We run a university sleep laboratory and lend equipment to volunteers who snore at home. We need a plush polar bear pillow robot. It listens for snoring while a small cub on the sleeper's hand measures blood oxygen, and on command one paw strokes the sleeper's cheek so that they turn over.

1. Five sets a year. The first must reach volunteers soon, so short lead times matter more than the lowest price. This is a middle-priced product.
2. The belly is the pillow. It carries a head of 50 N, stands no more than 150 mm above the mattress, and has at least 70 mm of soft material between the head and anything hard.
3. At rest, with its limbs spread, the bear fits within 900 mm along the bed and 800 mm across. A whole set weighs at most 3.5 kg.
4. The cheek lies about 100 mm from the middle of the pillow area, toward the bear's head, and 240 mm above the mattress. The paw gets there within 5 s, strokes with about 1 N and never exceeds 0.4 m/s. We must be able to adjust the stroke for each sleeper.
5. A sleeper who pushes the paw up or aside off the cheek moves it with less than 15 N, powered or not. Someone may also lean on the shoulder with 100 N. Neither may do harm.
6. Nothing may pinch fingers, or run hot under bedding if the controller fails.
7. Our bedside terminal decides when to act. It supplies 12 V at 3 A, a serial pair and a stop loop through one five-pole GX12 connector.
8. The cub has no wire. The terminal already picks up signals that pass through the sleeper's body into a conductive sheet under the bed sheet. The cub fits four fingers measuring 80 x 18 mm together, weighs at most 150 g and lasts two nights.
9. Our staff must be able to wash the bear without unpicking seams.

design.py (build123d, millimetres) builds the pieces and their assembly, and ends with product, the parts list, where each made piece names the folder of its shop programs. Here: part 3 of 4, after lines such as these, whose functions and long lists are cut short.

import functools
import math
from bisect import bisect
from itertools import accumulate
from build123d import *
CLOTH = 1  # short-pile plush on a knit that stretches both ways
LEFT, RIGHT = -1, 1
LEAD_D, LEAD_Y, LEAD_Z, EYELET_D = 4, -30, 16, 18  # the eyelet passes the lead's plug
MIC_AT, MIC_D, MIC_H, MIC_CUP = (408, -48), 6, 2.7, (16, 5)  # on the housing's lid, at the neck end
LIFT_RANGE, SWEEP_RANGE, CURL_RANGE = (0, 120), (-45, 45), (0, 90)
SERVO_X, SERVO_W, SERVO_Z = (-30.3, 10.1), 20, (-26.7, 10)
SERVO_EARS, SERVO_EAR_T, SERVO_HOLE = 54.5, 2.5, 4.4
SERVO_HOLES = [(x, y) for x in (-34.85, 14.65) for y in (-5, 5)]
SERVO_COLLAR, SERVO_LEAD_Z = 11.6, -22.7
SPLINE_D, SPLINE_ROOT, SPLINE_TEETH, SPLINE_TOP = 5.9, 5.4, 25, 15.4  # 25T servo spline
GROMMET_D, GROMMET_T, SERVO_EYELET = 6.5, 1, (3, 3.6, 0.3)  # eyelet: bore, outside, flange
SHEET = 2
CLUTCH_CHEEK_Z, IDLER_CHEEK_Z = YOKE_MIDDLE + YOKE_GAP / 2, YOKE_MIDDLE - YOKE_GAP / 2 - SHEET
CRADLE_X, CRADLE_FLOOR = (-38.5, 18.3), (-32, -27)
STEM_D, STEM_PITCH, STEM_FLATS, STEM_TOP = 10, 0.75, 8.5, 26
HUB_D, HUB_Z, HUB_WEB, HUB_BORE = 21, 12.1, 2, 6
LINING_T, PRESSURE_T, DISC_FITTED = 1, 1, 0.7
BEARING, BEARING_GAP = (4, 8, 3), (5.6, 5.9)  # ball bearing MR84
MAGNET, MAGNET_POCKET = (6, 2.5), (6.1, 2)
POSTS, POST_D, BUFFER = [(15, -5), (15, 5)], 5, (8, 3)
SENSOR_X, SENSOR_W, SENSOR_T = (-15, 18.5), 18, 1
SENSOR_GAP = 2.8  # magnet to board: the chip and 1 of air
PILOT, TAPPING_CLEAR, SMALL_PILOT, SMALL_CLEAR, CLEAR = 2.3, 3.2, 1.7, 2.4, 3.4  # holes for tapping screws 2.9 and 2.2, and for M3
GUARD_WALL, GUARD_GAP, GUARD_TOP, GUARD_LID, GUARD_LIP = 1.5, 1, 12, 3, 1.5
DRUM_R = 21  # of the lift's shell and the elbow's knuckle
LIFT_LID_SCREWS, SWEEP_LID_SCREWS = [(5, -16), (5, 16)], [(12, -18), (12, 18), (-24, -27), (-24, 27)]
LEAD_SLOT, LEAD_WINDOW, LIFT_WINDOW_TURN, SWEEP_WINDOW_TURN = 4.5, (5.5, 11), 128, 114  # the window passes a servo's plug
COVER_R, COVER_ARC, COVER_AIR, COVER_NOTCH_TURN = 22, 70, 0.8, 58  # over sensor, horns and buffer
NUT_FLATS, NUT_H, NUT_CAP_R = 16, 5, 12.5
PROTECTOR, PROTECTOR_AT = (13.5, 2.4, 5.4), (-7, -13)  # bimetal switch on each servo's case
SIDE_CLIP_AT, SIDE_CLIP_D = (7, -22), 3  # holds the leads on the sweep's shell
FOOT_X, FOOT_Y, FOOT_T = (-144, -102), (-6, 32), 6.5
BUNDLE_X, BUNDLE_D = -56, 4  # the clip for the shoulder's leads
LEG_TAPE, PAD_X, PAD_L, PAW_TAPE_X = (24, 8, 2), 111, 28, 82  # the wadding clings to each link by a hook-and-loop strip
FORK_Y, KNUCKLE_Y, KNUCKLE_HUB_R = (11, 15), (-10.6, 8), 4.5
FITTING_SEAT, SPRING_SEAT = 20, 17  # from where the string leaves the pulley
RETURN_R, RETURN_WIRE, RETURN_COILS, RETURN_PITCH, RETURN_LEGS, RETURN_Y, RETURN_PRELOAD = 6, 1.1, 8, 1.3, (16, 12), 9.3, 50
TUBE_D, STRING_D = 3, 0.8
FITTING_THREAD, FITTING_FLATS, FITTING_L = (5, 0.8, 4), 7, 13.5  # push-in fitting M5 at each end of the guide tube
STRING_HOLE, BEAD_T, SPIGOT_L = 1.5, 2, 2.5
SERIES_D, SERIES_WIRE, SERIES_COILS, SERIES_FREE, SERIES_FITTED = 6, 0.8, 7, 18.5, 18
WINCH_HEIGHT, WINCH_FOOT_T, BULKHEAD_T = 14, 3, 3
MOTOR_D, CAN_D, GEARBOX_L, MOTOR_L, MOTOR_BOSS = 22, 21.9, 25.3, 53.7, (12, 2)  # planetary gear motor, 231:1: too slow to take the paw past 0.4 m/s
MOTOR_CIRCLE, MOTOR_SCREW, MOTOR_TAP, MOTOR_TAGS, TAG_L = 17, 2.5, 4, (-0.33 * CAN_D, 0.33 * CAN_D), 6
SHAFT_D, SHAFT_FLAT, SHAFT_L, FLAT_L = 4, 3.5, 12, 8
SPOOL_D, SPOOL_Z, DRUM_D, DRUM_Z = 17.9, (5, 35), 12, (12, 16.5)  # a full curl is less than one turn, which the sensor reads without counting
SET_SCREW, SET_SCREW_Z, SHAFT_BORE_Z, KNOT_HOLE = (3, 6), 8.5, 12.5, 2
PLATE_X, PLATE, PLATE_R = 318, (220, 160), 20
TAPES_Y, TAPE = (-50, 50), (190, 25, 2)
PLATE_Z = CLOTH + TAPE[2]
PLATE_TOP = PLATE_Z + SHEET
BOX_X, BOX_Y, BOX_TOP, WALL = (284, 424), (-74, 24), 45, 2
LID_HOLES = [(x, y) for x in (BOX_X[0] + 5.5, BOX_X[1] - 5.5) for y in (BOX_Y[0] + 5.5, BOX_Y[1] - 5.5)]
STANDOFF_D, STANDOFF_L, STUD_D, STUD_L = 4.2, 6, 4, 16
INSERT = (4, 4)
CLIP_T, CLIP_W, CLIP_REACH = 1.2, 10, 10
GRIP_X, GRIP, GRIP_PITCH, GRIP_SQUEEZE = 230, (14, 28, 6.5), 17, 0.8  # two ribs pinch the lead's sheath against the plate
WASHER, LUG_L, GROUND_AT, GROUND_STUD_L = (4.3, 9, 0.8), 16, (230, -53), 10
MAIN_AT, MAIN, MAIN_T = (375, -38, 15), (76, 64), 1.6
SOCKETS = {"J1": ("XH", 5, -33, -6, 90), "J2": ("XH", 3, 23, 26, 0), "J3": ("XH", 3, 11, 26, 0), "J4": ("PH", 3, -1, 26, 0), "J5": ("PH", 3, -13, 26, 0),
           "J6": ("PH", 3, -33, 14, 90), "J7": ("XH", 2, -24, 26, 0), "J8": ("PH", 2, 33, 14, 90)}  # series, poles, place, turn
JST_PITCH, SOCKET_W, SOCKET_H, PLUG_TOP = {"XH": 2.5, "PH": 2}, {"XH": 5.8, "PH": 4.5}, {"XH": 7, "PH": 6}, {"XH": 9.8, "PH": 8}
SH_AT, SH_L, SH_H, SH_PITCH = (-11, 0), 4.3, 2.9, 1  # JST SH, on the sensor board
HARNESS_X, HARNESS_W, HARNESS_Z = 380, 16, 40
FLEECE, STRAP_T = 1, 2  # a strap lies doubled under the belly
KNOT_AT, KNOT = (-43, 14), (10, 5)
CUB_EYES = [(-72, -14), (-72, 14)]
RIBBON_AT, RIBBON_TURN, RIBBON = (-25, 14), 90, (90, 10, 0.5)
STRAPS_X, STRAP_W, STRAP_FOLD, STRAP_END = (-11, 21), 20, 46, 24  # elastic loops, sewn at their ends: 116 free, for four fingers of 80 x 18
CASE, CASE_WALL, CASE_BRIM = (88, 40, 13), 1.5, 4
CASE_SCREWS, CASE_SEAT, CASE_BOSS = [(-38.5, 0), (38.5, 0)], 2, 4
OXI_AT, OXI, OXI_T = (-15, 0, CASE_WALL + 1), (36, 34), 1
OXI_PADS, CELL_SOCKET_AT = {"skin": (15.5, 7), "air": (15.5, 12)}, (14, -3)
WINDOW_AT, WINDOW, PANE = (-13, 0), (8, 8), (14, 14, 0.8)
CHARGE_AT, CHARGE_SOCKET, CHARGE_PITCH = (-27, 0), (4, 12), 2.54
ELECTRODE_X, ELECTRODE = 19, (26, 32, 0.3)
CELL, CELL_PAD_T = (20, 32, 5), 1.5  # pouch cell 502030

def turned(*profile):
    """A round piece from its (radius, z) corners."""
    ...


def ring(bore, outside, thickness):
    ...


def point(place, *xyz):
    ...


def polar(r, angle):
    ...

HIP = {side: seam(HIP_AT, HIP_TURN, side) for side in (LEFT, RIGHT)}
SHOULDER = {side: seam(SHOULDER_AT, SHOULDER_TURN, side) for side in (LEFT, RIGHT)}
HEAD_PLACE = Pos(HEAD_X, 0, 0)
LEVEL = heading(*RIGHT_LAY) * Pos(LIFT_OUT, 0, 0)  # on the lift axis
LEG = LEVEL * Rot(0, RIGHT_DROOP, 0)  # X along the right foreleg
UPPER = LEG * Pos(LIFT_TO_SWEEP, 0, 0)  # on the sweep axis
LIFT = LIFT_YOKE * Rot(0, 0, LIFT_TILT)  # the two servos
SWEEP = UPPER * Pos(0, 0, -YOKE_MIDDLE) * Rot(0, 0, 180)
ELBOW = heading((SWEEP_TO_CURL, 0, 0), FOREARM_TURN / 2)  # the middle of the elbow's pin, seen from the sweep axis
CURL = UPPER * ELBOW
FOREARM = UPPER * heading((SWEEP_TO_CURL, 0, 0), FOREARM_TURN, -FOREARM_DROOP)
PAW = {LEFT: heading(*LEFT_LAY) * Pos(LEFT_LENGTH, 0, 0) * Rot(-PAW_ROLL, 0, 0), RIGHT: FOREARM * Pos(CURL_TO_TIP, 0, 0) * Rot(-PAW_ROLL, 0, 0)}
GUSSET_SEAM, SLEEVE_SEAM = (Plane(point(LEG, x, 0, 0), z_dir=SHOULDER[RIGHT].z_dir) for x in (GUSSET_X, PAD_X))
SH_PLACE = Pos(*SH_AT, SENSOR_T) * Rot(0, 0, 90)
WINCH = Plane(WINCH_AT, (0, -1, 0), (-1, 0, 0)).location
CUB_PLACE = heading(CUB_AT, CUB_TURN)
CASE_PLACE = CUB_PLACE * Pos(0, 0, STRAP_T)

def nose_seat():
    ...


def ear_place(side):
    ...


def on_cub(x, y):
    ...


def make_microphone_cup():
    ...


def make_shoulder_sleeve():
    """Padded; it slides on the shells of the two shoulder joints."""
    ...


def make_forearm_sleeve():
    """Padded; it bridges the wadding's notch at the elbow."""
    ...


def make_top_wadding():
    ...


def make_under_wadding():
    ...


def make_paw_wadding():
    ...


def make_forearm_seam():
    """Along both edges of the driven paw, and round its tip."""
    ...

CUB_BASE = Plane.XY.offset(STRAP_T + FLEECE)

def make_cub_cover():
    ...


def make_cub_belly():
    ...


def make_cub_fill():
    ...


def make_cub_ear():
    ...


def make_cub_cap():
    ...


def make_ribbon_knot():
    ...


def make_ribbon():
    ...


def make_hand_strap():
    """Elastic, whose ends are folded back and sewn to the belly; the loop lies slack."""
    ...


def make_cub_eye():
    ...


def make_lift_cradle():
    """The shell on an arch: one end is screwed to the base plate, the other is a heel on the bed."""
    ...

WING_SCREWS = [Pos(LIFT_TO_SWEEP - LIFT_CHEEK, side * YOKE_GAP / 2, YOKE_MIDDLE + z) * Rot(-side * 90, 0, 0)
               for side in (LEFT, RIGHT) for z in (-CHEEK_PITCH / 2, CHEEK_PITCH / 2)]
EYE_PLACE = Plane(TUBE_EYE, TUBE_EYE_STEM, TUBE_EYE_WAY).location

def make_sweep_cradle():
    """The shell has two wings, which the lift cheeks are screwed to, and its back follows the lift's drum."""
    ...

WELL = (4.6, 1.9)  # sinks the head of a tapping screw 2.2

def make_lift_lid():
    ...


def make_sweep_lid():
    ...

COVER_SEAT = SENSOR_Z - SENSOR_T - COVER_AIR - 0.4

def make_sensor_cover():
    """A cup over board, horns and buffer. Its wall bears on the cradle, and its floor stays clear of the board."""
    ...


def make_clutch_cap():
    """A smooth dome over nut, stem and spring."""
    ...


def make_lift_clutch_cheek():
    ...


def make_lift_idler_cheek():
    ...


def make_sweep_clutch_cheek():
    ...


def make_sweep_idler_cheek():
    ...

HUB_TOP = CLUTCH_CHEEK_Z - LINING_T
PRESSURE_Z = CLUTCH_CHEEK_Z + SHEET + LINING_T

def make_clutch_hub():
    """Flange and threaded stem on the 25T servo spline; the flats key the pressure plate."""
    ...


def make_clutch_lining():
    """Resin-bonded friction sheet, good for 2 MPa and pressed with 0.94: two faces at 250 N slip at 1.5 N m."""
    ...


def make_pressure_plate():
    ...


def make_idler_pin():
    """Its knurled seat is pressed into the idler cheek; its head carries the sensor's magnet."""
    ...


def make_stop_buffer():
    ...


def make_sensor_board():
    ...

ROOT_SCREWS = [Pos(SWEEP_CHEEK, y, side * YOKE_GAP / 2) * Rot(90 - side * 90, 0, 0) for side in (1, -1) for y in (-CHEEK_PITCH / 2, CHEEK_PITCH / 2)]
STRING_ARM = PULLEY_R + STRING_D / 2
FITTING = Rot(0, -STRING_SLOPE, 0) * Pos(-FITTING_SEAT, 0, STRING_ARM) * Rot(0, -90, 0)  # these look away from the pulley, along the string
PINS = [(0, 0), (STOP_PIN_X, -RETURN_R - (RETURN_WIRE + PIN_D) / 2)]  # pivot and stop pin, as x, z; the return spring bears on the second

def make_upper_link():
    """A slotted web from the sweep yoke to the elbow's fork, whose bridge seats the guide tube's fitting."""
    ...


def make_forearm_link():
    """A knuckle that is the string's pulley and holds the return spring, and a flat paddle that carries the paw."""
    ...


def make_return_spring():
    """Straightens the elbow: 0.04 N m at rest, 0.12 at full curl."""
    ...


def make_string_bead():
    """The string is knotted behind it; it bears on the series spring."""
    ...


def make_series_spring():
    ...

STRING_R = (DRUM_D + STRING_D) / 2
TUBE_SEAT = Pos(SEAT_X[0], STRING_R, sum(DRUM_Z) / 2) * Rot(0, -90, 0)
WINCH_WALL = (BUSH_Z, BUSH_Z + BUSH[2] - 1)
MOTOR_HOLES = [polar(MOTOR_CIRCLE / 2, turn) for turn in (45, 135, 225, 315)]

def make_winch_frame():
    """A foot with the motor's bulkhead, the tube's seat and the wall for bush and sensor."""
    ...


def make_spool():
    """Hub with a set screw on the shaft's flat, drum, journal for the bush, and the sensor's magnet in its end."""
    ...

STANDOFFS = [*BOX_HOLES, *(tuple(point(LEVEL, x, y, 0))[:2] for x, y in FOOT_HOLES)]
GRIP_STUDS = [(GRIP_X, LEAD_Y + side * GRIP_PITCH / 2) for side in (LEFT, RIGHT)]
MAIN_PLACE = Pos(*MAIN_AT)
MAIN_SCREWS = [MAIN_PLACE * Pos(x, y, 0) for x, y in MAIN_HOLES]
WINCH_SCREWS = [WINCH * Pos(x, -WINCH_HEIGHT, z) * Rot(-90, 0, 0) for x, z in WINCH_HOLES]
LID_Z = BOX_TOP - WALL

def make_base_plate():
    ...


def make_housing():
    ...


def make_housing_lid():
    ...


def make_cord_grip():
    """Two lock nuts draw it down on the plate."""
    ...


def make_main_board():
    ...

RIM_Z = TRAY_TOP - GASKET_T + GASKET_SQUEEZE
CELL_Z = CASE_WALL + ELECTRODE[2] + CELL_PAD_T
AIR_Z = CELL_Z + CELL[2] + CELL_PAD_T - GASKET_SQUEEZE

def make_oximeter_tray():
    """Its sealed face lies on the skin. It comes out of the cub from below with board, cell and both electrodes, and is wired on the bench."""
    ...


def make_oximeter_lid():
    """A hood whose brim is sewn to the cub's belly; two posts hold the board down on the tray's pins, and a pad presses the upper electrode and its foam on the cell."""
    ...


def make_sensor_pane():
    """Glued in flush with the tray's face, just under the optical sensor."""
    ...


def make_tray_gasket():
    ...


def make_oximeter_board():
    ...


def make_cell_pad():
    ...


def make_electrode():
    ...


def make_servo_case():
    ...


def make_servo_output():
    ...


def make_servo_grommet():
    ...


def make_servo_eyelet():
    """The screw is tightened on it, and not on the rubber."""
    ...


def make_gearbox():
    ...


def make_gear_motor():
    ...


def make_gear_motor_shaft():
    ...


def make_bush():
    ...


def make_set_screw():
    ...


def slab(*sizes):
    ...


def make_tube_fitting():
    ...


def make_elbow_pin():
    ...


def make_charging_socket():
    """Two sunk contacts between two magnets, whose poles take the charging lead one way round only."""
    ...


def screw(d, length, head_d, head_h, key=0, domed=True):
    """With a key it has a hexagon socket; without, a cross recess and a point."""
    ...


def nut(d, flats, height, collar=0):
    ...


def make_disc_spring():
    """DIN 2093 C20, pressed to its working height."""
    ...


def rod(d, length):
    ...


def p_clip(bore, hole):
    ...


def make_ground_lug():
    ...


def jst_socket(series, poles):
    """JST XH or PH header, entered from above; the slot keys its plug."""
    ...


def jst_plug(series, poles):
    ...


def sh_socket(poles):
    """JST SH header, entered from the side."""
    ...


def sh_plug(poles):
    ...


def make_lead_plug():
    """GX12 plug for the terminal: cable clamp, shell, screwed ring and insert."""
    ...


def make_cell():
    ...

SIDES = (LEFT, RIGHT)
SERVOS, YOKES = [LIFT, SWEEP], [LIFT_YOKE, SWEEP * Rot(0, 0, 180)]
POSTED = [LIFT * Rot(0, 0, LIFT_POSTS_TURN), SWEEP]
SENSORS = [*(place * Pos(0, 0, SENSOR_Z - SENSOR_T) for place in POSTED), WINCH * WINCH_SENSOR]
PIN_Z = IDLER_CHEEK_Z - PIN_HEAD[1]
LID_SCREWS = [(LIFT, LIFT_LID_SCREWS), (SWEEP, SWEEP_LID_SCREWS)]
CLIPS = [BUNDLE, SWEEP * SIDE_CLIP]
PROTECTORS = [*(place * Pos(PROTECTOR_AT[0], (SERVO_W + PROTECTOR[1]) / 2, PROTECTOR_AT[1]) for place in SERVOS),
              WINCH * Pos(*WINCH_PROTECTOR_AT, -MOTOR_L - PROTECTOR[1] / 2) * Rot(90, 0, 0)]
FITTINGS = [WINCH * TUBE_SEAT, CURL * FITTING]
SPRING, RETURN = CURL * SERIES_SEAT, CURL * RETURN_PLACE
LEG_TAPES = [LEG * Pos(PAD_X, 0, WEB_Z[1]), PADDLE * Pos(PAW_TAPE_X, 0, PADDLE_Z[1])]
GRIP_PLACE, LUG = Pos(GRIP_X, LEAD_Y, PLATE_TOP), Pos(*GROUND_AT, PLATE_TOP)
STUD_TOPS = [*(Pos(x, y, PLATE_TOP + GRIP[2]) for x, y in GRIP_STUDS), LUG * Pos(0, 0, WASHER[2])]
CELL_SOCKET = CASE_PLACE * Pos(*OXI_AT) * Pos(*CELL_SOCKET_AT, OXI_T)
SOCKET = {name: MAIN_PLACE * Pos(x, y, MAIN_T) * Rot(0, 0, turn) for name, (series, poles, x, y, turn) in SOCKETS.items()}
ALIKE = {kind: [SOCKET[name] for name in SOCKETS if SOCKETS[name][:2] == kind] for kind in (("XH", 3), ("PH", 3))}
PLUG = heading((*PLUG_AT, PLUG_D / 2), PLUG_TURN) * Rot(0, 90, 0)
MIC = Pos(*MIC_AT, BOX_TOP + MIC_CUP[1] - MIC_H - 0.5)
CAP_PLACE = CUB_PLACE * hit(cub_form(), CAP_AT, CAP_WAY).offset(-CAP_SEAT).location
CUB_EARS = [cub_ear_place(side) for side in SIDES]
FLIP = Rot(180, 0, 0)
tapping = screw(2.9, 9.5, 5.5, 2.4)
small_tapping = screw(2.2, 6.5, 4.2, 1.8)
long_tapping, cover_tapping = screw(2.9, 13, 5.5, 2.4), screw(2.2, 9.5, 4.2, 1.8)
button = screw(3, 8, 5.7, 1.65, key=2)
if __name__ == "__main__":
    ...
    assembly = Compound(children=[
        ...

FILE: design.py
        GUSSET_SEAM.location * make_shoulder_sleeve(),  # Shoulder sleeve-1
        SLEEVE_SEAM.location * make_forearm_sleeve(),  # Forearm sleeve-1
        PAW[RIGHT] * make_forearm_seam(),  # Forearm seam-1
        Location() * make_top_wadding(),  # Top wadding-1
        Location() * make_under_wadding(),  # Under wadding-1
        Location() * make_paw_wadding(),  # Paw wadding-1
        *[place * slab(*LEG_TAPE) for place in LEG_TAPES],  # Leg tape

        *[Pos(PLATE_X, y, CLOTH) * slab(*TAPE) for y in TAPES_Y],  # Plate tape
        Pos(PLATE_X, 0, PLATE_Z) * make_base_plate(),  # Base plate-1
        *[Pos(x, y, PLATE_Z) * ring(3, STANDOFF_D, STANDOFF_L) for x, y in STANDOFFS],  # Standoff
        *[Pos(x, y, PLATE_TOP + FOOT_T) * button for x, y in STANDOFFS],  # Foot screw
        *[Pos(x, y, PLATE_Z) * rod(STUD_D, STUD_L) for x, y in GRIP_STUDS],  # Grip stud
        GRIP_PLACE * make_cord_grip(),  # Cord grip-1
        Pos(*GROUND_AT, PLATE_Z) * rod(STUD_D, GROUND_STUD_L),  # Ground stud-1
        LUG * make_ground_lug(),  # Ground lug-1
        *[place * ring(*WASHER) for place in STUD_TOPS],  # Stud washer
        *[place * Pos(0, 0, WASHER[2]) * nut(STUD_D, 7, 5, collar=1.8) for place in STUD_TOPS],  # Stud nut
        PLUG * make_lead_plug(),  # Lead plug-1
        Location() * make_housing(),  # Housing-1
        Pos(0, 0, LID_Z) * make_housing_lid(),  # Housing lid-1
        Pos(*MIC_AT, BOX_TOP) * make_microphone_cup(),  # Microphone cup-1
        MIC * rod(MIC_D, MIC_H),  # Microphone-1
        *[Pos(x, y, LID_Z) * turned((1.5, 0), (INSERT[0] / 2, 0), (INSERT[0] / 2, -INSERT[1]), (1.5, -INSERT[1])) for x, y in LID_HOLES],  # Lid insert
        *[Pos(x, y, BOX_TOP) * screw(3, 6, 5.7, 1.65, key=2) for x, y in LID_HOLES],  # Lid screw
        MAIN_PLACE * make_main_board(),  # Main board-1
        *[place * Pos(0, 0, MAIN_T) * tapping for place in MAIN_SCREWS],  # Board screw
        SOCKET["J7"] * jst_socket("XH", 2),  # Two-pole socket-1
        *[place * jst_socket("XH", 3) for place in ALIKE["XH", 3]],  # Three-pole socket
        SOCKET["J1"] * jst_socket("XH", 5),  # Lead socket-1
        SOCKET["J8"] * jst_socket("PH", 2),  # Two-pole signal socket-1
        *[place * jst_socket("PH", 3) for place in ALIKE["PH", 3]],  # Three-pole signal socket
        SOCKET["J7"] * jst_plug("XH", 2),  # Two-pole plug-1
        *[place * jst_plug("XH", 3) for place in ALIKE["XH", 3]],  # Three-pole plug
        SOCKET["J1"] * jst_plug("XH", 5),  # Five-pole plug-1
        SOCKET["J8"] * jst_plug("PH", 2),  # Two-pole signal plug-1
        *[place * jst_plug("PH", 3) for place in ALIKE["PH", 3]],  # Three-pole signal plug

        LIFT * make_lift_cradle(),  # Lift cradle-1
        SWEEP * make_sweep_cradle(),  # Sweep cradle-1
        LIFT * Pos(0, 0, GUARD_TOP) * make_lift_lid(),  # Lift lid-1
        SWEEP * Pos(0, 0, GUARD_TOP) * make_sweep_lid(),  # Sweep lid-1
        *[place * Pos(x, y, GUARD_TOP + GUARD_LID - WELL[1]) * small_tapping for place, holes in LID_SCREWS for x, y in holes],  # Guard screw
        CLIPS[0] * p_clip(BUNDLE_D, TAPPING_CLEAR),  # Harness clip-1
        CLIPS[1] * p_clip(SIDE_CLIP_D, TAPPING_CLEAR),  # Shoulder clip-1
        *[place * Pos(CLIP_REACH, 0, 2 * CLIP_T) * tapping for place in CLIPS],  # Harness screw
        *[place * make_servo_case() for place in SERVOS],  # Servo case
        *[place * make_servo_output() for place in YOKES],  # Servo output
        *[place * slab(*PROTECTOR) for place in PROTECTORS],  # Thermal protector
        *[place * Pos(x, y, 0) * make_servo_grommet() for place in SERVOS for x, y in SERVO_HOLES],  # Servo grommet
        *[place * Pos(x, y, 0) * make_servo_eyelet() for place in SERVOS for x, y in SERVO_HOLES],  # Servo eyelet
        *[place * Pos(x, y, SERVO_EAR_T + GROMMET_T) * long_tapping for place in SERVOS for x, y in SERVO_HOLES],  # Servo screw
        *[place * make_clutch_hub() for place in YOKES],  # Clutch hub
        *[place * Pos(0, 0, SPLINE_TOP + HUB_WEB) * screw(3, 6, 5.5, 3, key=2.5, domed=False) for place in YOKES],  # Hub screw
        *[place * Pos(0, 0, z) * make_clutch_lining() for place in YOKES for z in (HUB_TOP, PRESSURE_Z - LINING_T)],  # Clutch lining
        *[place * Pos(0, 0, PRESSURE_Z) * make_pressure_plate() for place in YOKES],  # Pressure plate
        *[place * Pos(0, 0, PRESSURE_Z + PRESSURE_T) * make_disc_spring() for place in YOKES],  # Disc spring
        *[place * Pos(0, 0, PRESSURE_Z + PRESSURE_T + DISC_FITTED) * nut(STEM_D, NUT_FLATS, NUT_H) for place in YOKES],  # Clutch nut
        *[place * make_clutch_cap() for place in YOKES],  # Clutch cap
        YOKES[0] * Pos(0, 0, CLUTCH_CHEEK_Z) * make_lift_clutch_cheek(),  # Lift clutch cheek-1
        YOKES[0] * Pos(0, 0, IDLER_CHEEK_Z) * make_lift_idler_cheek(),  # Lift idler cheek-1
        YOKES[1] * Pos(0, 0, CLUTCH_CHEEK_Z) * make_sweep_clutch_cheek(),  # Sweep clutch cheek-1
        YOKES[1] * Pos(0, 0, IDLER_CHEEK_Z) * make_sweep_idler_cheek(),  # Sweep idler cheek-1
        *[place * Pos(0, 0, SHEET) * tapping for place in [SWEEP * p for p in WING_SCREWS[::-1]] + [UPPER * p for p in ROOT_SCREWS]],  # Cheek screw
        *[place * Pos(0, 0, PIN_Z) * make_idler_pin() for place in YOKES],  # Idler pin
        *[place * Pos(0, 0, CRADLE_FLOOR[0]) * ring(BEARING[0], BEARING_GAP[0], BEARING[2]) for place in SERVOS],  # Bearing inner ring
        *[place * Pos(0, 0, CRADLE_FLOOR[0]) * ring(BEARING_GAP[1], *BEARING[1:]) for place in SERVOS],  # Bearing outer ring
        *[place * Pos(0, 0, CRADLE_FLOOR[0] - BUFFER[1]) * make_stop_buffer() for place in POSTED],  # Stop buffer
        *[place * Pos(0, 0, SENSOR_T + SENSOR_GAP) * rod(*MAGNET) for place in SENSORS],  # Magnet
        *[place * make_sensor_board() for place in SENSORS],  # Sensor board
        *[place * SH_PLACE * sh_socket(3) for place in SENSORS],  # Sensor socket
        *[place * SH_PLACE * sh_plug(3) for place in SENSORS],  # Sensor plug
        *[place * make_sensor_cover() for place in POSTED],  # Sensor cover
        *[place * Pos(x, y, COVER_SEAT) * FLIP * cover_tapping for place in POSTED for x, y in POSTS],  # Cover screw
        *[SENSORS[2] * Pos(x, y, 0) * FLIP * small_tapping for x, y in POSTS],  # Sensor screw

        UPPER * make_upper_link(),  # Upper link-1
        CURL * make_forearm_link(),  # Forearm link-1
        *[CURL * Pos(x, FORK_Y[1], z) * Rot(90, 0, 0) * make_elbow_pin() for x, z in PINS],  # Elbow pin
        RETURN * make_return_spring(),  # Return spring-1
        *[place * make_tube_fitting() for place in FITTINGS],  # Tube fitting
        SPRING * make_series_spring(),  # Series spring-1
        SPRING * Pos(0, 0, SERIES_FITTED) * FLIP * make_string_bead(),  # String bead-1

        WINCH * make_winch_frame(),  # Winch frame-1
        WINCH * make_gearbox(),  # Winch gearbox-1
        WINCH * make_gear_motor(),  # Winch motor-1
        WINCH * Rot(0, 0, 90) * make_gear_motor_shaft(),  # Winch shaft-1
        *[WINCH * Pos(x, y, BULKHEAD_T) * screw(MOTOR_SCREW, 6, 4.7, 1.4, key=1.5) for x, y in MOTOR_HOLES],  # Motor screw
        WINCH * make_spool(),  # Spool-1
        WINCH * Pos(0, SHAFT_FLAT - SHAFT_D / 2 + SET_SCREW[1], SET_SCREW_Z) * Rot(-90, 0, 0) * make_set_screw(),  # Set screw-1
        WINCH * Pos(0, 0, WINCH_WALL[1]) * make_bush(),  # Spool bush-1
        *[place * Pos(0, 0, WINCH_FOOT_T) * tapping for place in WINCH_SCREWS],  # Winch screw

        CUB_PLACE * CUB_BASE.location * make_cub_cover(),  # Cub cover-1
        CUB_PLACE * Pos(0, 0, STRAP_T) * make_cub_belly(),  # Cub belly-1
        CUB_PLACE * make_cub_fill(),  # Cub fill-1
        *[place * make_cub_ear() for place in CUB_EARS],  # Cub ear
        CAP_PLACE * make_cub_cap(),  # Cub cap-1
        CUB_PLACE * on_cub(*KNOT_AT) * make_ribbon_knot(),  # Ribbon knot-1
        CUB_PLACE * on_cub(*RIBBON_AT) * Rot(0, 0, RIBBON_TURN) * make_ribbon(),  # Ribbon-1
        *[CUB_PLACE * on_cub(*at) * make_cub_eye() for at in CUB_EYES],  # Cub eye
        *[CUB_PLACE * Pos(x, 0, 0) * make_hand_strap() for x in STRAPS_X],  # Hand strap
        CASE_PLACE * make_oximeter_tray(),  # Oximeter tray-1
        CASE_PLACE * make_oximeter_lid(),  # Oximeter lid-1
        CASE_PLACE * Pos(*OXI_AT) * make_oximeter_board(),  # Oximeter board-1
        CELL_SOCKET * sh_socket(2),  # Cell socket-1
        CELL_SOCKET * sh_plug(2),  # Cell plug-1
        *[CASE_PLACE * Pos(x, y, CASE_SEAT) * FLIP * small_tapping for x, y in CASE_SCREWS],  # Case screw
        CASE_PLACE * Pos(*WINDOW_AT) * make_sensor_pane(),  # Sensor pane-1
        CASE_PLACE * Pos(*CHARGE_AT) * make_charging_socket(),  # Charging socket-1
        CASE_PLACE * Pos(0, 0, RIM_Z) * make_tray_gasket(),  # Tray gasket-1
        *[CASE_PLACE * Pos(ELECTRODE_X, 0, z) * make_electrode() for z in (CASE_WALL, AIR_Z)],  # Electrode

        *[CASE_PLACE * Pos(ELECTRODE_X, 0, z - CELL_PAD_T) * make_cell_pad() for z in (CELL_Z, AIR_Z)],  # Cell pad
        CASE_PLACE * Pos(ELECTRODE_X, 0, CELL_Z) * make_cell(),  # Cell-1
    ])

    def some(name, *numbers):
        return [f"{name}-{n}" for n in numbers]

    def first(name, count, after=0):
        return some(name, *range(after + 1, after + count + 1))

    def spot(place, *xyz):
        return [round(v, 2) for v in point(place, *xyz)]

    def way(place, *xyz):
        return [round(v, 5) for v in (point(place, *xyz) - place.position).normalized()]

    def made(name, material, finish, **more):
        return {name: {"folder": name.lower().replace(" ", "_"), "material": material, "finish": finish, **more}}

    def bought(name, what, finish=None, material=None, grams=None, **more):
        given = {"finish": finish, "material": material, "grams": grams}
        return {name: {"bought": what, **{key: value for key, value in given.items() if value}, **more}}

    def tapped(d, pitch, start, end):
        return {"male": False, "d": d, "pitch": pitch, "from": start, "to": end}

    PLUSH, CURLY, BROWN, NYLON = "#ebe6d2 fabric", "#f0ebdd fabric", "#5c3d28 fabric", "white plastic"
    SERVO, GEAR_MOTOR = "hobby servo standard 65 g, digital, programmable speed, 270 deg, 3.2 N m", "planetary gear motor 22 mm, 12 V, 33 rpm, 0.25 N m"
    FILLS = {"Trunk fill": 485, "Belly fill": 100, "Head fill": 200, "Left hind fill": 90, "Right hind fill": 95, "Left foreleg fill": 65,
             "Nose fill": 1, "Ear fill": 1, "Cub fill": 25}
    WADDINGS = {"Top wadding": 3, "Under wadding": 2, "Paw wadding": 12}
    STITCHES = ["Left eye", "Right eye", "Inner hind claw", "Outer hind claw", "Inner paw claw", "Outer paw claw", "Cub eye"]
    SEAMS = ["Left cheek seam", "Right cheek seam", "Brow seam", "Chin seam", "Sole seam", "Forearm seam"]
    LEG_PANELS = {leg: [f"{leg} upper panel-1", f"{leg} lower panel-1"] for leg in ("Left hind", "Right hind", "Left fore")}
    pieces = [
        *(made(name, "fabric", PLUSH) for name in ("Back panel", "Flank panel", "Belly panel", "Head panel", "Muzzle panel", "Ear panel", "Armpit gusset",
                                                   "Shoulder sleeve", "Forearm sleeve", *(copy.removesuffix("-1") for two in LEG_PANELS.values() for copy in two))),
        made("Drive pocket", "fabric", "white fabric"),
        *(made(name, "fabric", CURLY) for name in ("Paw tuft", "Cub cover", "Cub ear", "Cub belly")),
        made("Nose", "fabric", "#b47a42 fabric"), made("Palm pad", "fabric", BROWN), made("Toe pad", "fabric", BROWN),
        made("Cub cap", "fabric", "#f6f6f6 fabric"), made("Ribbon knot", "fabric", "#8583d6 fabric"), made("Ribbon", "fabric", "#ddd5f2 fabric"),
        made("Cushion layer", "foam", "#efe3b0 foam"), made("Cell pad", "foam", "black foam"), made("Tray gasket", "foam", "black foam"),
        made("Microphone cup", "rubber CR", "grey rubber"), made("Sensor pane", "PC", "clear"),
        *(made(name, "PA12", NYLON) for name in ("Housing", "Housing lid", "Cord grip", "Lift cradle", "Sweep cradle", "Lift lid", "Sweep lid", "Sensor cover",
                                                "Clutch cap", "Forearm link")),
        *(made(name, "PA12", NYLON, threads=[tapped(*FITTING_THREAD[:2], spot(seat, 0, 0, 0), spot(seat, 0, 0, -FITTING_THREAD[2]))])
          for name, seat in (("Winch frame", TUBE_SEAT), ("Upper link", ELBOW * FITTING))),
        *(made(name, "PA12", "black plastic") for name in ("Oximeter tray", "Oximeter lid")),
        made("Spool", "aluminium 6061-T6", "aluminium"),
        *(made(name, "aluminium 5052-H32", "aluminium") for name in ("Base plate", "Lift clutch cheek", "Lift idler cheek", "Sweep clutch cheek",
                                                                     "Sweep idler cheek")),
        made("Clutch hub", "brass C360", "brass", threads=[{"male": True, "d": STEM_D, "pitch": STEM_PITCH, "from": [0, 0, STEM_TOP], "to": [0, 0, PRESSURE_Z + 1]}]),
        made("Idler pin", "brass C360", "brass"), made("String bead", "brass C360", "brass"),
        made("Clutch lining", "phenolic laminate", "#4a3a2c plastic"),  # a friction grade, with a coefficient of 0.38
        made("Pressure plate", "stainless steel 304", "stainless steel"), made("Stop buffer", "rubber NR", "black rubber"),
        made("Series spring", "spring steel", "steel"), made("Return spring", "spring steel", "steel"), made("Electrode", "copper", "copper"),
        *(made(name, "FR4", "green") for name in ("Main board", "Sensor board", "Oximeter board")),

        *(bought(name, "siliconised hollow polyester fibre, 7 denier", "white", "polyester fibre", grams) for name, grams in FILLS.items()),
        *(bought(name, "fusible polyester wadding 200 g/m2 on a knit backing, flame-retardant", "white fabric", "nonwoven polyester fabric", grams) for name, grams in WADDINGS.items()),
        *(bought(name, "satin stitch of embroidery thread, cream", "#e4dec8 fabric", "polyester yarn", flexible=True) for name in ("Palm border", "Toe border")),
        bought("Hand strap", "soft knitted elastic 20 wide", CURLY, "polyester and elastane fabric tape", 1.5),
        *(bought(name, "embroidery yarn 1.4, dark brown", BROWN, "cotton yarn", flexible=True) for name in STITCHES),
        *(bought(name, "topstitch thread 0.8, cream", "#d6d0ba fabric", "polyester yarn", flexible=True) for name in SEAMS),
        bought("Zip", "nylon zip no. 5, 300 long, closed end", PLUSH, "polyester fabric tape", 8),
        bought("Microphone", "electret capsule, 6 across, -42 dB", "aluminium", "aluminium", 0.25),
        bought("Standoff", "STANDOFF M3x6"), bought("Foot screw", "ISO7380 M3x8"), bought("Grip stud", "STUD M4x16"), bought("Ground stud", "STUD M4x10"),
        bought("Stud washer", "ISO7089 M4"), bought("Stud nut", "ISO10511 M4"), bought("Lid insert", "INSERT M3x4"), bought("Lid screw", "ISO7380 M3x6"),
        bought("Harness clip", "nylon P-clip 4 mm, 10 wide, M3, black", "black plastic", "pa6", 0.55, flexible=True),
        bought("Shoulder clip", "nylon P-clip 3 mm, 10 wide, M3, black", "black plastic", "pa6", 0.5, flexible=True),
        bought("Plate tape", "hook-and-loop tape 25 wide: sew-on loop, self-adhesive hook", "white fabric", "polyamide fabric tape", 3),
        bought("Leg tape", "hook-and-loop tape 8 wide, self-adhesive", "white fabric", "polyamide fabric tape", 0.15),
        bought("Tube fitting", "push-in fitting, straight, M5 for a 3 mm tube", "nickel", "brass", 2.5,
               threads=[{"male": True, "d": FITTING_THREAD[0], "pitch": FITTING_THREAD[1], "from": [0, 0, -FITTING_THREAD[2]], "to": [0, 0, 0]}]),
        bought("Thermal protector", "bimetal thermal protector, opens at 55 C, 12 V 5 A, with two leads", NYLON, "PBT", 0.6),
        bought("Charging socket", "magnetic charging socket, 2 contacts, 5 V 1 A, sealed, 12 x 4", "black plastic", "pa6", 0.5),
        bought("Lead plug", "GX aviation plug GX12-5, 5 contacts, 5 mm cable, 125 V, 3 A", "nickel", "zinc", 12),
        *(bought(name, "TAPPING 2.9x9.5") for name in ("Board screw", "Harness screw", "Cheek screw", "Winch screw")),
        bought("Servo screw", "TAPPING 2.9x13"), bought("Cover screw", "TAPPING 2.2x9.5"), bought("Elbow pin", "ISO2338 4x30"),
        *(bought(name, "TAPPING 2.2x6.5") for name in ("Sensor screw", "Guard screw", "Case screw")),
        bought("Hub screw", "ISO4762 M3x6"), bought("Motor screw", "ISO7380 M2.5x6"), bought("Set screw", "ISO4026 M3x6"), bought("Clutch nut", "ISO4035 M10x0.75"),
        bought("Disc spring", "disc spring 20 x 10.2 x 0.5 to DIN 2093, 1.15 free, 254 N", "blackened steel", "spring steel", 0.9, flexible=True),
        *(bought(f"Bearing {which} ring", "ball bearing MR84ZZ 4 x 8 x 3", "steel", "bearing steel 100Cr6", 0.3) for which in ("inner", "outer")),
        bought("Ground lug", "ring terminal M4, bare", "tin", "copper", 0.7),
        bought("Magnet", "MAGNET 6x2.5"),  # magnetised across its diameter
        bought("Servo case", SERVO, "black plastic", "pa6, glass-filled", 63.4),
        bought("Servo output", SERVO, "brass", "brass", 1.2, threads=[tapped(3, 0.5, [0, 0, SPLINE_TOP], [0, 0, SPLINE_TOP - 4.8])]),
        bought("Servo grommet", "servo mounting grommet for a 4.4 hole", "grey rubber", "silicone", 0.1),
        bought("Servo eyelet", "servo mounting eyelet for M3, 4.5 long", "brass", "brass", 0.2),
        bought("Winch gearbox", GEAR_MOTOR, "steel", "steel and zinc", 38, threads=[tapped(MOTOR_SCREW, 0.45, [x, y, 0], [x, y, -MOTOR_TAP]) for x, y in MOTOR_HOLES]),
        bought("Winch motor", GEAR_MOTOR, "grey zinc steel", "zinc steel", 43), bought("Winch shaft", GEAR_MOTOR, "steel", "steel C45", 2),
        bought("Spool bush", "flanged plain bush 18 x 20 x 17, flange 26, plastic", "dark grey plastic", "filled pa6 with solid lubricant", 1.8),
        *(bought(name, f"JST XH header, {n} poles, 3 A", NYLON, "pa6", 0.15 * n) for name, n in (("Two-pole socket", 2), ("Three-pole socket", 3), ("Lead socket", 5))),
        *(bought(name, f"JST XH crimp plug, {n} poles, 3 A", NYLON, "pa6", 0.15 * n) for name, n in (("Two-pole plug", 2), ("Three-pole plug", 3), ("Five-pole plug", 5))),
        *(bought(name, f"JST PH header, {n} poles, 2 A", NYLON, "pa6", 0.07 * n) for name, n in (("Two-pole signal socket", 2), ("Three-pole signal socket", 3))),
        *(bought(name, f"JST PH crimp plug, {n} poles, 2 A", NYLON, "pa6", 0.07 * n) for name, n in (("Two-pole signal plug", 2), ("Three-pole signal plug", 3))),
        bought("Sensor socket", "JST SH header, 3 poles", NYLON, "pa6", 0.1), bought("Sensor plug", "JST SH crimp plug, 3 poles", NYLON, "pa6", 0.1),
        bought("Cell socket", "JST SH header, 2 poles", NYLON, "pa6", 0.1), bought("Cell plug", "JST SH crimp plug, 2 poles", NYLON, "pa6", 0.1),
        bought("Cell", "lithium pouch cell 502030, 3.7 V, 0.25 Ah, 5 x 20 x 32, with protection board", "silver foil", "foil pouch, lithium polymer", 5.8),
    ]

    def guard_screws(n):
        return first("Guard screw", len(LID_SCREWS[n - 1][1]), (n - 1) * len(LIFT_LID_SCREWS))

    def stator(n, joint):
        """What stays with the cradle of shoulder joint n."""
        return [f"{joint} cradle-1", f"{joint} lid-1", *guard_screws(n), *first("Cover screw", 2, 2 * n - 2),
                *(copy for name in ("Servo grommet", "Servo eyelet", "Servo screw") for copy in first(name, 4, 4 * n - 4)),
                *(f"{name}-{n}" for name in ("Servo case", "Thermal protector", "Bearing outer ring", "Stop buffer", "Sensor board", "Sensor socket",
                                             "Sensor plug", "Sensor cover", "Harness screw"))]

    def rotor(n, joint):
        """What turns with its yoke."""
        return [f"{joint} clutch cheek-1", f"{joint} idler cheek-1", *first("Clutch lining", 2, 2 * n - 2), *first("Cheek screw", 4, 4 * n - 4),
                *(f"{name}-{n}" for name in ("Servo output", "Clutch hub", "Hub screw", "Pressure plate", "Disc spring", "Clutch nut", "Clutch cap",
                                             "Idler pin", "Bearing inner ring", "Magnet"))]

    def pairs(kind, base, *others):
        return [[other, base, kind] for other in others]

    def each(kind, one, other, count):
        return [[f"{one}-{n}", f"{other}-{n}", kind] for n in range(1, count + 1)]

    def paw_trim(n):
        return [f"Palm pad-{n}", *first("Toe pad", 2, 2 * n - 2)], [f"Inner paw claw-{n}", f"Outer paw claw-{n}", f"Palm border-{n}", *first("Toe border", 2, 2 * n - 2)]

    def foot_trim(n):
        return [*first("Inner hind claw", 2, 2 * n - 2), *first("Outer hind claw", 2, 2 * n - 2)]

    MAIN_SOCKETS = ["Two-pole socket-1", *first("Three-pole socket", 2), "Lead socket-1", "Two-pole signal socket-1", *first("Three-pole signal socket", 3)]
    MAIN_PLUGS = ["Two-pole plug-1", *first("Three-pole plug", 2), "Five-pole plug-1", "Two-pole signal plug-1", *first("Three-pole signal plug", 3)]
    FACE = ["Left eye-1", "Right eye-1", "Left cheek seam-1", "Right cheek seam-1"]
    MUZZLE = ["Brow seam-1", "Chin seam-1"]
    UPPER_WADDING = ["Top wadding-1", "Under wadding-1"]
    CUB_TRIM = ["Cub cap-1", "Ribbon knot-1", "Ribbon-1", *first("Cub eye", 2), *first("Cub ear", 2)]
    joins = [
        *pairs("sew", "Back panel-1", "Zip-1", "Flank panel-1", "Drive pocket-1", *first("Plate tape", 2)), *pairs("glue", "Base plate-1", *first("Plate tape", 2)),
        *pairs("sew", "Flank panel-1", "Belly panel-1", "Head panel-1", "Drive pocket-1", *(copy for two in LEG_PANELS.values() for copy in two)),
        *([*two, "sew"] for two in LEG_PANELS.values()), *pairs("sew", "Armpit gusset-1", "Flank panel-1", "Belly panel-1", "Drive pocket-1", "Shoulder sleeve-1"),
        *pairs("sew", "Head panel-1", "Muzzle panel-1", *first("Ear panel", 4), *FACE), *pairs("sew", "Muzzle panel-1", "Nose-1", *MUZZLE),
        *([*first("Ear panel", 2, after), "sew"] for after in (0, 2)),
        *pairs("sew", "Left hind upper panel-1", "Sole seam-1", *foot_trim(1)), *pairs("sew", "Right hind upper panel-1", "Sole seam-2", *foot_trim(2)),
        *pairs("sew", "Left fore upper panel-1", *paw_trim(1)[0], *paw_trim(1)[1]),
        *pairs("sew", "Forearm sleeve-1", *paw_trim(2)[0], *paw_trim(2)[1], "Paw tuft-1", "Forearm seam-1"),
        # Only two hook-and-loop strips hold it on the links, so that these slide out through the zip with the plate, and the bear can be washed.
        *(join for copy in UPPER_WADDING for join in pairs("glue", copy, "Shoulder sleeve-1", "Forearm sleeve-1")),
        *pairs("glue", "Paw wadding-1", "Forearm sleeve-1", "Leg tape-2"), ["Leg tape-1", "Top wadding-1", "glue"],
        ["Leg tape-1", "Upper link-1", "glue"], ["Leg tape-2", "Forearm link-1", "glue"],
        ["Cushion layer-1", "Cushion layer-2", "glue"], ["Microphone-1", "Microphone cup-1", "press"], ["Microphone cup-1", "Housing lid-1", "glue"],
        *pairs("press", "Base plate-1", *first("Standoff", 8), *first("Grip stud", 2), "Ground stud-1"), *pairs("press", "Housing-1", *first("Lid insert", 4)),  # the inserts are set hot
        *pairs("solder", "Main board-1", *MAIN_SOCKETS), *each("solder", "Sensor socket", "Sensor board", 3),
        *([plug, socket, "press"] for plug, socket in zip(MAIN_PLUGS, MAIN_SOCKETS)), *each("press", "Sensor plug", "Sensor socket", 3),  # plugged in by hand
        *each("glue", "Clutch nut", "Clutch hub", 2), *each("glue", "Hub screw", "Servo output", 2),  # thread-locker
        ["Set screw-1", "Spool-1", "glue"], *pairs("glue", "Winch gearbox-1", *first("Motor screw", 4)),  # thread-locker
        *pairs("press", "Lift cradle-1", "Bearing outer ring-1"), *pairs("press", "Sweep cradle-1", "Bearing outer ring-2"),
        ["Stop buffer-1", "Lift cradle-1", "glue"], ["Stop buffer-2", "Sweep cradle-1", "glue"],
        ["Idler pin-1", "Lift idler cheek-1", "press"], ["Idler pin-2", "Sweep idler cheek-1", "press"],
        *each("glue", "Clutch cap", "Clutch nut", 2), *each("glue", "Thermal protector", "Servo case", 2), ["Thermal protector-3", "Winch motor-1", "glue"], *pairs("press", "Upper link-1", *first("Elbow pin", 2)),
        *pairs("glue", "Series spring-1", "Forearm link-1", "String bead-1"),
        ["Spool bush-1", "Winch frame-1", "press"], *each("glue", "Magnet", "Idler pin", 2), ["Magnet-3", "Spool-1", "glue"],
        *pairs("sew", "Cub cover-1", "Cub belly-1", *CUB_TRIM), *pairs("sew", "Cub belly-1", "Oximeter lid-1", *first("Hand strap", 2)),
        *pairs("glue", "Oximeter tray-1", "Electrode-1", "Sensor pane-1", "Charging socket-1", "Tray gasket-1"),
        *pairs("solder", "Oximeter board-1", "Cell socket-1", "Charging socket-1"), *each("glue", "Cell pad", "Electrode", 2),
        ["Cell-1", "Cell pad-1", "glue"], ["Cell plug-1", "Cell socket-1", "press"],  # foam tape that peels off, and a plug
    ]

    def put(copies, place=Location(), side=(0, 0, 1), travel=40):
        return {"put": [copies] if isinstance(copies, str) else copies, "from": way(place, *side), "travel": travel}

    def lay(*copies):
        return {"put": list(copies)}

    def in_place(how, *copies):
        return {"put": list(copies), "in_place": how}

    def group(name, *steps):
        return {"group": name, "steps": list(steps)}

    UP, DOWN, AHEAD, BEHIND, ACROSS = (0, 0, 1), (0, 0, -1), (1, 0, 0), (-1, 0, 0), (0, 1, 0)

    def sensor_steps(n):
        board = SENSORS[n - 1]
        return [group(f"sensor {n}", lay(f"Sensor board-{n}"), put(f"Sensor socket-{n}", board), put(f"Sensor plug-{n}", board * SH_PLACE, AHEAD)),
                put(f"@sensor {n}", board, DOWN)]

    def joint_steps(n, joint, carried):
        """A shoulder joint, from its cradle to its sensor's cover; the next link goes between its cheeks."""
        place, yoke = SERVOS[n - 1], YOKES[n - 1]
        clutch = [f"Clutch hub-{n}", f"Hub screw-{n}", f"Clutch lining-{2 * n - 1}", f"{joint} clutch cheek-1", f"Clutch lining-{2 * n}",
                  f"Pressure plate-{n}", f"Disc spring-{n}", f"Clutch nut-{n}", f"Clutch cap-{n}"]
        return [lay(f"{joint} cradle-1"), put([f"Bearing outer ring-{n}", f"Bearing inner ring-{n}"], place, DOWN), put(f"Stop buffer-{n}", place, DOWN),
                group(f"servo {n}", lay(f"Servo case-{n}", f"Servo output-{n}"), in_place("opened", *first("Servo grommet", 4, 4 * n - 4)),
                      put(first("Servo eyelet", 4, 4 * n - 4), place, DOWN), put(f"Thermal protector-{n}", place, ACROSS)),
                put(f"@servo {n}", place, travel=50), put(first("Servo screw", 4, 4 * n - 4), place), put(f"{joint} lid-1", place), put(guard_screws(n), place),
                *(put(copy, place) for copy in clutch), put(carried, yoke, AHEAD, 80), put(first("Cheek screw", 2, 4 * n - 4), place),
                group(f"idler {n}", lay(f"{joint} idler cheek-1"), put(f"Idler pin-{n}", place, DOWN), put(f"Magnet-{n}", place, DOWN)),
                put(f"@idler {n}", place, DOWN), put(first("Cheek screw", 2, 4 * n - 2), place, DOWN), *sensor_steps(n),
                put(f"Sensor cover-{n}", place, DOWN), put(first("Cover screw", 2, 2 * n - 2), place, DOWN),
                put(f"{('Harness', 'Shoulder')[n - 1]} clip-1", CLIPS[n - 1]), put(f"Harness screw-{n}", CLIPS[n - 1])]

    def limb_steps(leg, fill, plane, stitches, patches=(), place=None):
        return [group(leg, lay(fill), *(in_place("opened", copy) for copy in LEG_PANELS[leg]), *(put(patch, place) for patch in patches),
                      *(in_place("threaded", yarn) for yarn in stitches)), put(f"@{leg}", plane.location, travel=60)]

    order = [
        group("forearm", lay("Forearm link-1"), put("Return spring-1", CURL, ACROSS), put("Series spring-1", SPRING), put("String bead-1", SPRING)),
        group("links", lay("Upper link-1"), put("Tube fitting-2", FITTINGS[1]), put("@forearm", CURL, AHEAD, 60), put(first("Elbow pin", 2), CURL, ACROSS),
              *(put(f"Leg tape-{n}", place) for n, place in enumerate(LEG_TAPES, 1))),
        group("sweep", *joint_steps(2, "Sweep", "@links")),
        group("lift", *joint_steps(1, "Lift", "@sweep")),
        group("winch", lay("Winch frame-1"), put(["Winch gearbox-1", "Winch motor-1", "Winch shaft-1"], WINCH, DOWN), put(first("Motor screw", 4), WINCH, travel=50),
              put("Thermal protector-3", WINCH, DOWN), put("Spool bush-1", WINCH), put("Spool-1", WINCH), put("Set screw-1"), put("Magnet-3", WINCH), *sensor_steps(3), put(first("Sensor screw", 2), WINCH)),
        group("controller", lay("Main board-1"), put(MAIN_SOCKETS)),
        group("lid", lay("Housing lid-1"), put("Microphone cup-1"), put("Microphone-1", side=DOWN)),
        group("drive", lay("Base plate-1"), put([*first("Standoff", 8), *first("Grip stud", 2), "Ground stud-1"], side=DOWN), put("Housing-1"), put(first("Lid insert", 4)),
              put("@lift"), put(first("Foot screw", 8), travel=50), put("@winch", travel=50), put(first("Winch screw", 2), travel=50), put("Tube fitting-1", FITTINGS[0]),
              put("@controller", travel=50), put(first("Board screw", 4), travel=50), put(MAIN_PLUGS), put("@lid"), put(first("Lid screw", 4)),
              put(["Cord grip-1", "Ground lug-1"]), put(first("Stud washer", 3)), put(first("Stud nut", 3))),
        lay("Back panel-1"), put("Zip-1"), put(first("Plate tape", 2)), put("@drive"), put("Lead plug-1"), in_place("opened", "Drive pocket-1"),
        put("Trunk fill-1", travel=130), in_place("opened", "Flank panel-1"),
        put("Cushion layer-1", travel=50), put("Cushion layer-2"), put("Belly fill-1"), put("Belly panel-1", travel=60),
        put("Top wadding-1", LEG), put("Under wadding-1", LEG, DOWN, 25), put("Paw wadding-1", FOREARM, AHEAD, 120),
        *(in_place("opened", copy) for copy in ("Armpit gusset-1", "Shoulder sleeve-1", "Forearm sleeve-1")),
        put(paw_trim(2)[0], PAW[RIGHT]), put("Paw tuft-1", PAW[RIGHT]), *(in_place("threaded", yarn) for yarn in (*paw_trim(2)[1], "Forearm seam-1")),
        *limb_steps("Left hind", "Left hind fill-1", HIP[LEFT], ["Sole seam-1", *foot_trim(1)]),
        *limb_steps("Right hind", "Right hind fill-1", HIP[RIGHT], ["Sole seam-2", *foot_trim(2)]),
        *limb_steps("Left fore", "Left foreleg fill-1", SHOULDER[LEFT], paw_trim(1)[1], paw_trim(1)[0], PAW[LEFT]),
        group("nose", lay("Nose fill-1"), in_place("opened", "Nose-1")),
        *(group(f"ear {n}", lay(f"Ear fill-{n}"), *(in_place("opened", copy) for copy in first("Ear panel", 2, 2 * n - 2))) for n in (1, 2)),
        group("head", lay("Head fill-1"), in_place("opened", "Head panel-1"), put("Muzzle panel-1", travel=90), in_place("threaded", *FACE, *MUZZLE),
              put("@nose", HEAD_PLACE * nose_seat().location), *(put(f"@ear {n}", ear_place(side)) for n, side in enumerate(SIDES, 1))),
        put("@head", side=AHEAD),
        group("oximeter board", lay("Oximeter board-1"), put("Cell socket-1"), put("Cell plug-1", CELL_SOCKET, AHEAD)),
        group("oximeter", lay("Oximeter tray-1"), put(["Sensor pane-1", "Charging socket-1"], side=DOWN), put("Electrode-1"), put("@oximeter board"),
              *(put(copy) for copy in ("Cell pad-1", "Cell-1", "Cell pad-2", "Electrode-2", "Tray gasket-1"))),
        group("cub", lay("Cub belly-1"), put("Oximeter lid-1"), put("Cub fill-1"), in_place("opened", "Cub cover-1"),
              put("Cub ear-1", CUB_EARS[0]), put("Cub ear-2", CUB_EARS[1]), put("Cub cap-1", CAP_PLACE),
              put(["Ribbon knot-1", "Ribbon-1"]), in_place("threaded", *first("Cub eye", 2)),
              put("@oximeter", side=DOWN), put(first("Case screw", 2), side=DOWN), put(first("Hand strap", 2), side=DOWN)),
        put("@cub"),
    ]

    def stop(body, place, at, along=None):
        return body, point(place, *at), Vector(way(place, *along)) if along else None

    def cable(d, finish, *stops, aside=0):
        """Where a stop names no direction, the cable runs on smoothly between its neighbours."""
        through = []
        for k, (body, at, along) in enumerate(stops):
            before, after = stops[max(k - 1, 0)][1], stops[min(k + 1, len(stops) - 1)][1]
            along = along or sum((step.normalized() for step in (at - before, after - at) if step.length), Vector()).normalized()
            shifted = at + along.cross(Vector(0, 0.3, 1)).normalized() * aside if aside else at
            through.append([body, [round(v, 2) for v in shifted], [round(v, 3) for v in along]])
        return {"d": d, "finish": finish, "through": through}

    WORLD = Location()

    def from_plug(name, x=0):
        return stop("frame", SOCKET[name], (x, 0, PLUG_TOP[SOCKETS[name][0]]), UP)

    def through_clip(body, n, bore, lane):
        return [stop(body, CLIPS[n - 1], (lane[0], y, CLIP_T + bore / 2 + lane[1]), (0, -1, 0)) for y in (CLIP_W / 2, -CLIP_W / 2)]

    def harness(name, lane, layer):
        """From a plug, over the winch's motor, through the housing's notch and the clip on the pedestal."""
        x, (_, plug_y, _) = HARNESS_X + 3.5 * (1.5 - lane), SOCKET[name].position
        return [from_plug(name), stop("frame", WORLD, ((x + SOCKET[name].position.X) / 2, plug_y + 9, HARNESS_Z - 1)),
                stop("frame", WORLD, (x, BOX_Y[1] - WALL, HARNESS_Z), ACROSS), stop("frame", LEVEL, (-100, 18 + lane, -24 + layer)),
                *through_clip("frame", 1, BUNDLE_D, (0, layer))]

    def over_lift(z):
        """From the pedestal's clip, over the lift's axis, to the clip on the sweep's shell."""
        return [stop("frame", LEG, (-21, -35, z - 5), (7, -7, 2)), stop("shoulder", LEG, (9, -37, z - 8), (7, 5, -5)),
                *through_clip("shoulder", 2, SIDE_CLIP_D, (z / 4, 0))]

    def servo_lead(body, place, *stops):
        """On from the shell's window; the red wire passes the thermal protector on its way."""
        end = [stop(body, place, (6, SERVO_W / 2 + 4, SERVO_LEAD_Z), AHEAD), stop(body, place, (SERVO_X[1] + 4, 5, SERVO_LEAD_Z), (0, -1, 0)),
               stop(body, place, (SERVO_X[1] - 1, 0, SERVO_LEAD_Z), BEHIND)]
        tag = [stop(body, place, (PROTECTOR_AT[0] + PROTECTOR[0] / 2, (SERVO_W + PROTECTOR[1]) / 2, PROTECTOR_AT[1] + z), along) for z, along in ((4, BEHIND), (1.4, AHEAD))]
        return [*(cable(1.3, f"{colour} plastic", *stops, *end, aside=side * 1.3) for colour, side in (("orange", LEFT), ("brown", RIGHT))),
                cable(1.3, "red plastic", *stops, stop(body, place, (-1, 15, SERVO_LEAD_Z + 1), AHEAD), stop(body, place, (5, 13, -15), UP), tag[0]),
                cable(1.3, "red plastic", tag[1], stop(body, place, (4.5, 12, -17), DOWN), stop(body, place, (9, 12, SERVO_LEAD_Z), AHEAD), *end[1:])]

    def sensor_lead(body, n, *stops):
        """The shoulder's two come in through the notch of their covers."""
        z = SENSOR_T + SH_H / 2
        inner = [stop(body, SENSORS[n - 1], (*polar(COVER_R, COVER_NOTCH_TURN), z), (*polar(-1, COVER_NOTCH_TURN), 0)),
                 stop(body, SENSORS[n - 1], (-3, 12, z), BEHIND)] if n < 3 else []
        end = stop(body, SENSORS[n - 1] * SH_PLACE, (SH_L / 2 + 2, 0, SH_H / 2), BEHIND)
        return [cable(0.8, f"{colour} plastic", *stops, *inner, end, aside=(k - 1) * 0.8) for k, colour in enumerate(("yellow", "red", "black"))]

    def cub_wire(pad, bend, end, along):
        """From a pad of the oximeter's board over to an electrode."""
        x, y, z = OXI_AT[0] + OXI_PADS[pad][0], OXI_AT[1] + OXI_PADS[pad][1], OXI_AT[2] + OXI_T
        return cable(0.8, "blue plastic", stop("frame", CASE_PLACE, (x, y, z), UP), stop("frame", CASE_PLACE, (x + bend[0], y, z + bend[1]), AHEAD),
                     stop("frame", CASE_PLACE, (ELECTRODE_X - ELECTRODE[0] / 2 + end[0], y, end[1]), along))

    def lead_bend(x):
        """A quarter circle down into the lead's plug."""
        r = HARNESS_Z - MAIN_AT[2] - MAIN_T - PLUG_TOP["XH"]
        return [stop("frame", SOCKET["J1"], (x, r * (1 - c), PLUG_TOP["XH"] + r * s), (0, -s, -c)) for c, s in (polar(1, turn) for turn in (90, 45, 0))]

    # The tube's bow in the trunk pays out as the leg moves.
    tube = [stop("frame", FITTINGS[0], (0, 0, 2), UP), stop("frame", FITTINGS[0], (0, 0, FITTING_L), UP),
            stop("frame", LEG, (-109, 45, -34), (3, -9, 2)), stop("frame", LEG, (-89, -3, -18), (5, -8, 3)), stop("frame", LEG, (-32, -41, -3), (10, -1, 0)),
            stop("shoulder", LEG * EYE_PLACE, (0, 0, 0), UP), stop("shoulder", LEG, (38, -12, -41), (7, 7, -2)), stop("upper leg", LEG, (91, 24, -28), (10, -1, 2)),
            stop("upper leg", FITTINGS[1], (0, 0, FITTING_L), DOWN), stop("upper leg", FITTINGS[1], (0, 0, 2), DOWN)]
    cables = [
        cable(LEAD_D, "#cfcac0 plastic", stop("frame", PLUG, (0, 0, 2), DOWN), stop("frame", WORLD, (-36, 10, LEAD_D / 2)),
              stop("frame", WORLD, (-24, LEAD_Y + 8, LEAD_Z / 2)), stop("frame", WORLD, (12, LEAD_Y, LEAD_Z), AHEAD), stop("frame", WORLD, (44, LEAD_Y, LEAD_Z), AHEAD),
              stop("frame", WORLD, (120, LEAD_Y, PLATE_TOP + LEAD_D / 2), AHEAD),
              *(stop("frame", GRIP_PLACE, (side * GRIP[0] / 2, 0, (LEAD_D - GRIP_SQUEEZE) / 2), AHEAD) for side in SIDES),
              stop("frame", WORLD, (BOX_X[0] - 2, LEAD_Y, HARNESS_Z), AHEAD), *lead_bend(0)),
        cable(1.3, "green plastic", stop("frame", LUG, (LUG_L, 0, 1.5), AHEAD), stop("frame", WORLD, (BOX_X[0] - 2, LEAD_Y - LEAD_D + 1, HARNESS_Z), AHEAD),
              *lead_bend(-JST_PITCH["XH"])),
        *servo_lead("frame", LIFT, *harness("J2", 0, 0.4), stop("frame", LIFT, (*polar(DRUM_R + 2, LIFT_WINDOW_TURN), SERVO_LEAD_Z), (*polar(-1, LIFT_WINDOW_TURN), 0))),
        *sensor_lead("frame", 1, *harness("J4", 2, 1.4), stop("frame", LEG, (-36, 18, -16)), stop("frame", LEG, (-18, 30, -28)), stop("frame", LEG, (2, 31, -33), AHEAD)),
        *servo_lead("shoulder", SWEEP, *harness("J3", 1, -0.7), *over_lift(0), stop("shoulder", SWEEP, (*polar(36, SWEEP_WINDOW_TURN), SERVO_LEAD_Z), (-1, -1, 0)),
                    stop("shoulder", SWEEP, (-14, 21, SERVO_LEAD_Z), (1, -2, 0))),
        *sensor_lead("shoulder", 2, *harness("J5", 3, -1.4), *over_lift(3), stop("shoulder", SWEEP, (-9, 34.5, -28), DOWN), stop("shoulder", SWEEP, (3, 30, -37)),
                     stop("shoulder", SWEEP, (13, 25, -39))),
        *sensor_lead("frame", 3, from_plug("J6"), stop("frame", WORLD, (334, -25, 34), BEHIND), stop("frame", WORLD, (303, -19, 22)), stop("frame", WORLD, (296, 6, 12), ACROSS)),
        *(cable(1, finish, from_plug("J7", x), stop("frame", WINCH, (MOTOR_D / 2 + x, MOTOR_D / 2 + 1, 26 - MOTOR_L)),
                stop("frame", WINCH, (tag, MOTOR_D / 2 + 1, 5 - MOTOR_L), DOWN), *end)
          for finish, x, tag, end in (
              ("red plastic", JST_PITCH["XH"] / 2, MOTOR_TAGS[1],
               [stop("frame", WINCH, (10, 1, -MOTOR_L - 4), (0, -1, 0)), stop("frame", PROTECTORS[2], (PROTECTOR[0] / 2, 0, 4), BEHIND)]),
              ("black plastic", -JST_PITCH["XH"] / 2, MOTOR_TAGS[0], [stop("frame", WINCH, (MOTOR_TAGS[0], 1, 1 - MOTOR_L - TAG_L), (0, -1, 0))]))),
        cable(1, "red plastic", stop("frame", PROTECTORS[2], (PROTECTOR[0] / 2, 0, 1.4), AHEAD),
              stop("frame", WINCH, (MOTOR_TAGS[1], -1, 1 - MOTOR_L - TAG_L), ACROSS)),  # on from the thermal protector
        cable(2, "black plastic", from_plug("J8"), stop("frame", MIC, (-12, 24, -10), BEHIND), stop("frame", MIC, (-34, 12, -12), (0, -1, 0)),
              stop("frame", MIC, (-12, 0, -14), AHEAD), stop("frame", MIC, (0, 0, -4), UP), stop("frame", MIC, (0, 0, 0), UP)),  # a loop, to lift the lid
        cable(TUBE_D, "white PTFE tube", *tube),
        cable(STRING_D, "white braided cord", stop("spool", WINCH, (0, STRING_R, sum(DRUM_Z) / 2), BEHIND), *tube,
              stop("upper leg", FITTINGS[1], (STRING_D, 0, -FITTING_SEAT), DOWN), stop("forearm", SPRING, (-STRING_D, 0, -SPRING_SEAT), UP),
              stop("forearm", SPRING, (0, 0, SERIES_FITTED + BEAD_T), UP)),
        *(cable(0.8, f"{colour} plastic", stop("frame", CELL_SOCKET, (SH_L / 2 + 2, side * SH_PITCH / 2, SH_H / 2), AHEAD),
                stop("frame", CASE_PLACE, (ELECTRODE_X - CELL[0] / 2, CELL_SOCKET_AT[1] + side - 2, CELL_Z + CELL[2] / 2), AHEAD)) for colour, side in (("red", -1), ("black", 1))),
        cub_wire("skin", (3.2, 3.2), (1, CASE_WALL + ELECTRODE[2]), DOWN),
        cub_wire("air", (3.5, 6.5), (2, AIR_Z + 2 * ELECTRODE[2]), AHEAD),
    ]

    product = {
        "name": "Anti-snoring polar bear pillow robot",
        "yearly": 5,
        "pieces": {name: entry for piece in pieces for name, entry in piece.items()},
        "bodies": {
            "frame": ["Back panel-1", "Base plate-1", *stator(1, "Lift")],
            "shoulder": [*rotor(1, "Lift"), *stator(2, "Sweep"), "Shoulder clip-1", "Shoulder sleeve-1"],
            "upper leg": [*rotor(2, "Sweep"), "Upper link-1", *first("Elbow pin", 2), "Return spring-1", "Tube fitting-2", "Leg tape-1", *UPPER_WADDING],
            "forearm": ["Forearm link-1", "Series spring-1", "String bead-1", "Leg tape-2", "Paw wadding-1", "Forearm sleeve-1",
                        *paw_trim(2)[0], *paw_trim(2)[1], "Paw tuft-1", "Forearm seam-1"],
            "spool": ["Winch shaft-1", "Spool-1", "Set screw-1", "Magnet-3"],
        },
        "joins": joins,
        "joints": [
            {"name": "lift", "type": "hinge", "on": "frame", "moves": "shoulder", "at": spot(LEG, 0, 0, 0), "axis": way(LIFT, *UP), "range": LIFT_RANGE},
            {"name": "sweep", "type": "hinge", "on": "shoulder", "moves": "upper leg", "at": spot(UPPER, 0, 0, 0), "axis": way(UPPER, *UP), "range": SWEEP_RANGE},
            {"name": "curl", "type": "hinge", "on": "upper leg", "moves": "forearm", "at": spot(CURL, 0, 0, 0), "axis": way(CURL, 0, -1, 0), "range": CURL_RANGE},
            {"name": "spool", "type": "hinge", "on": "frame", "moves": "spool", "at": spot(WINCH, 0, 0, 0), "axis": way(WINCH, *DOWN)},
        ],
        "stops": [{"joint": "curl", "at": CURL_RANGE[0], "between": ["Forearm link-1", "Elbow pin-2"]}],
        "couples": [{"follows": "spool", "drive": "curl", "ratio": round(STRING_ARM / STRING_R, 2), "cable": True}],
        "springs": [{"copy": "Return spring-1", "from": ["upper leg", spot(RETURN, RETURN_R, -RETURN_LEGS[0], 0)],
                     "to": ["forearm", spot(RETURN, RETURN_R, RETURN_LEGS[1], RETURN_COILS * RETURN_PITCH)]}],
        "slings": [["Shoulder sleeve-1", "frame", "upper leg"], ["Forearm sleeve-1", "upper leg", "forearm"]],
        "bends": [["Armpit gusset-1", copy] for copy in ("Sweep cradle-1", "Sweep lid-1", "Servo case-2", *rotor(2, "Sweep"))],
        # Peaks are where the clutches slip, and where the winch's driver limits the string to 37 N, of which 26 reach the elbow and its return spring.
        "drives": [
            {"joint": "lift", "by": ["Servo case-1", "Servo output-1"], "rated": 0.8, "peak": 1.5, "speed": 40},
            {"joint": "sweep", "by": ["Servo case-2", "Servo output-2"], "rated": 0.5, "peak": 1.2, "speed": 45},
            {"joint": "curl", "by": ["Winch motor-1", "Winch shaft-1"], "rated": 0.3, "peak": 0.38, "speed": 45},
        ],
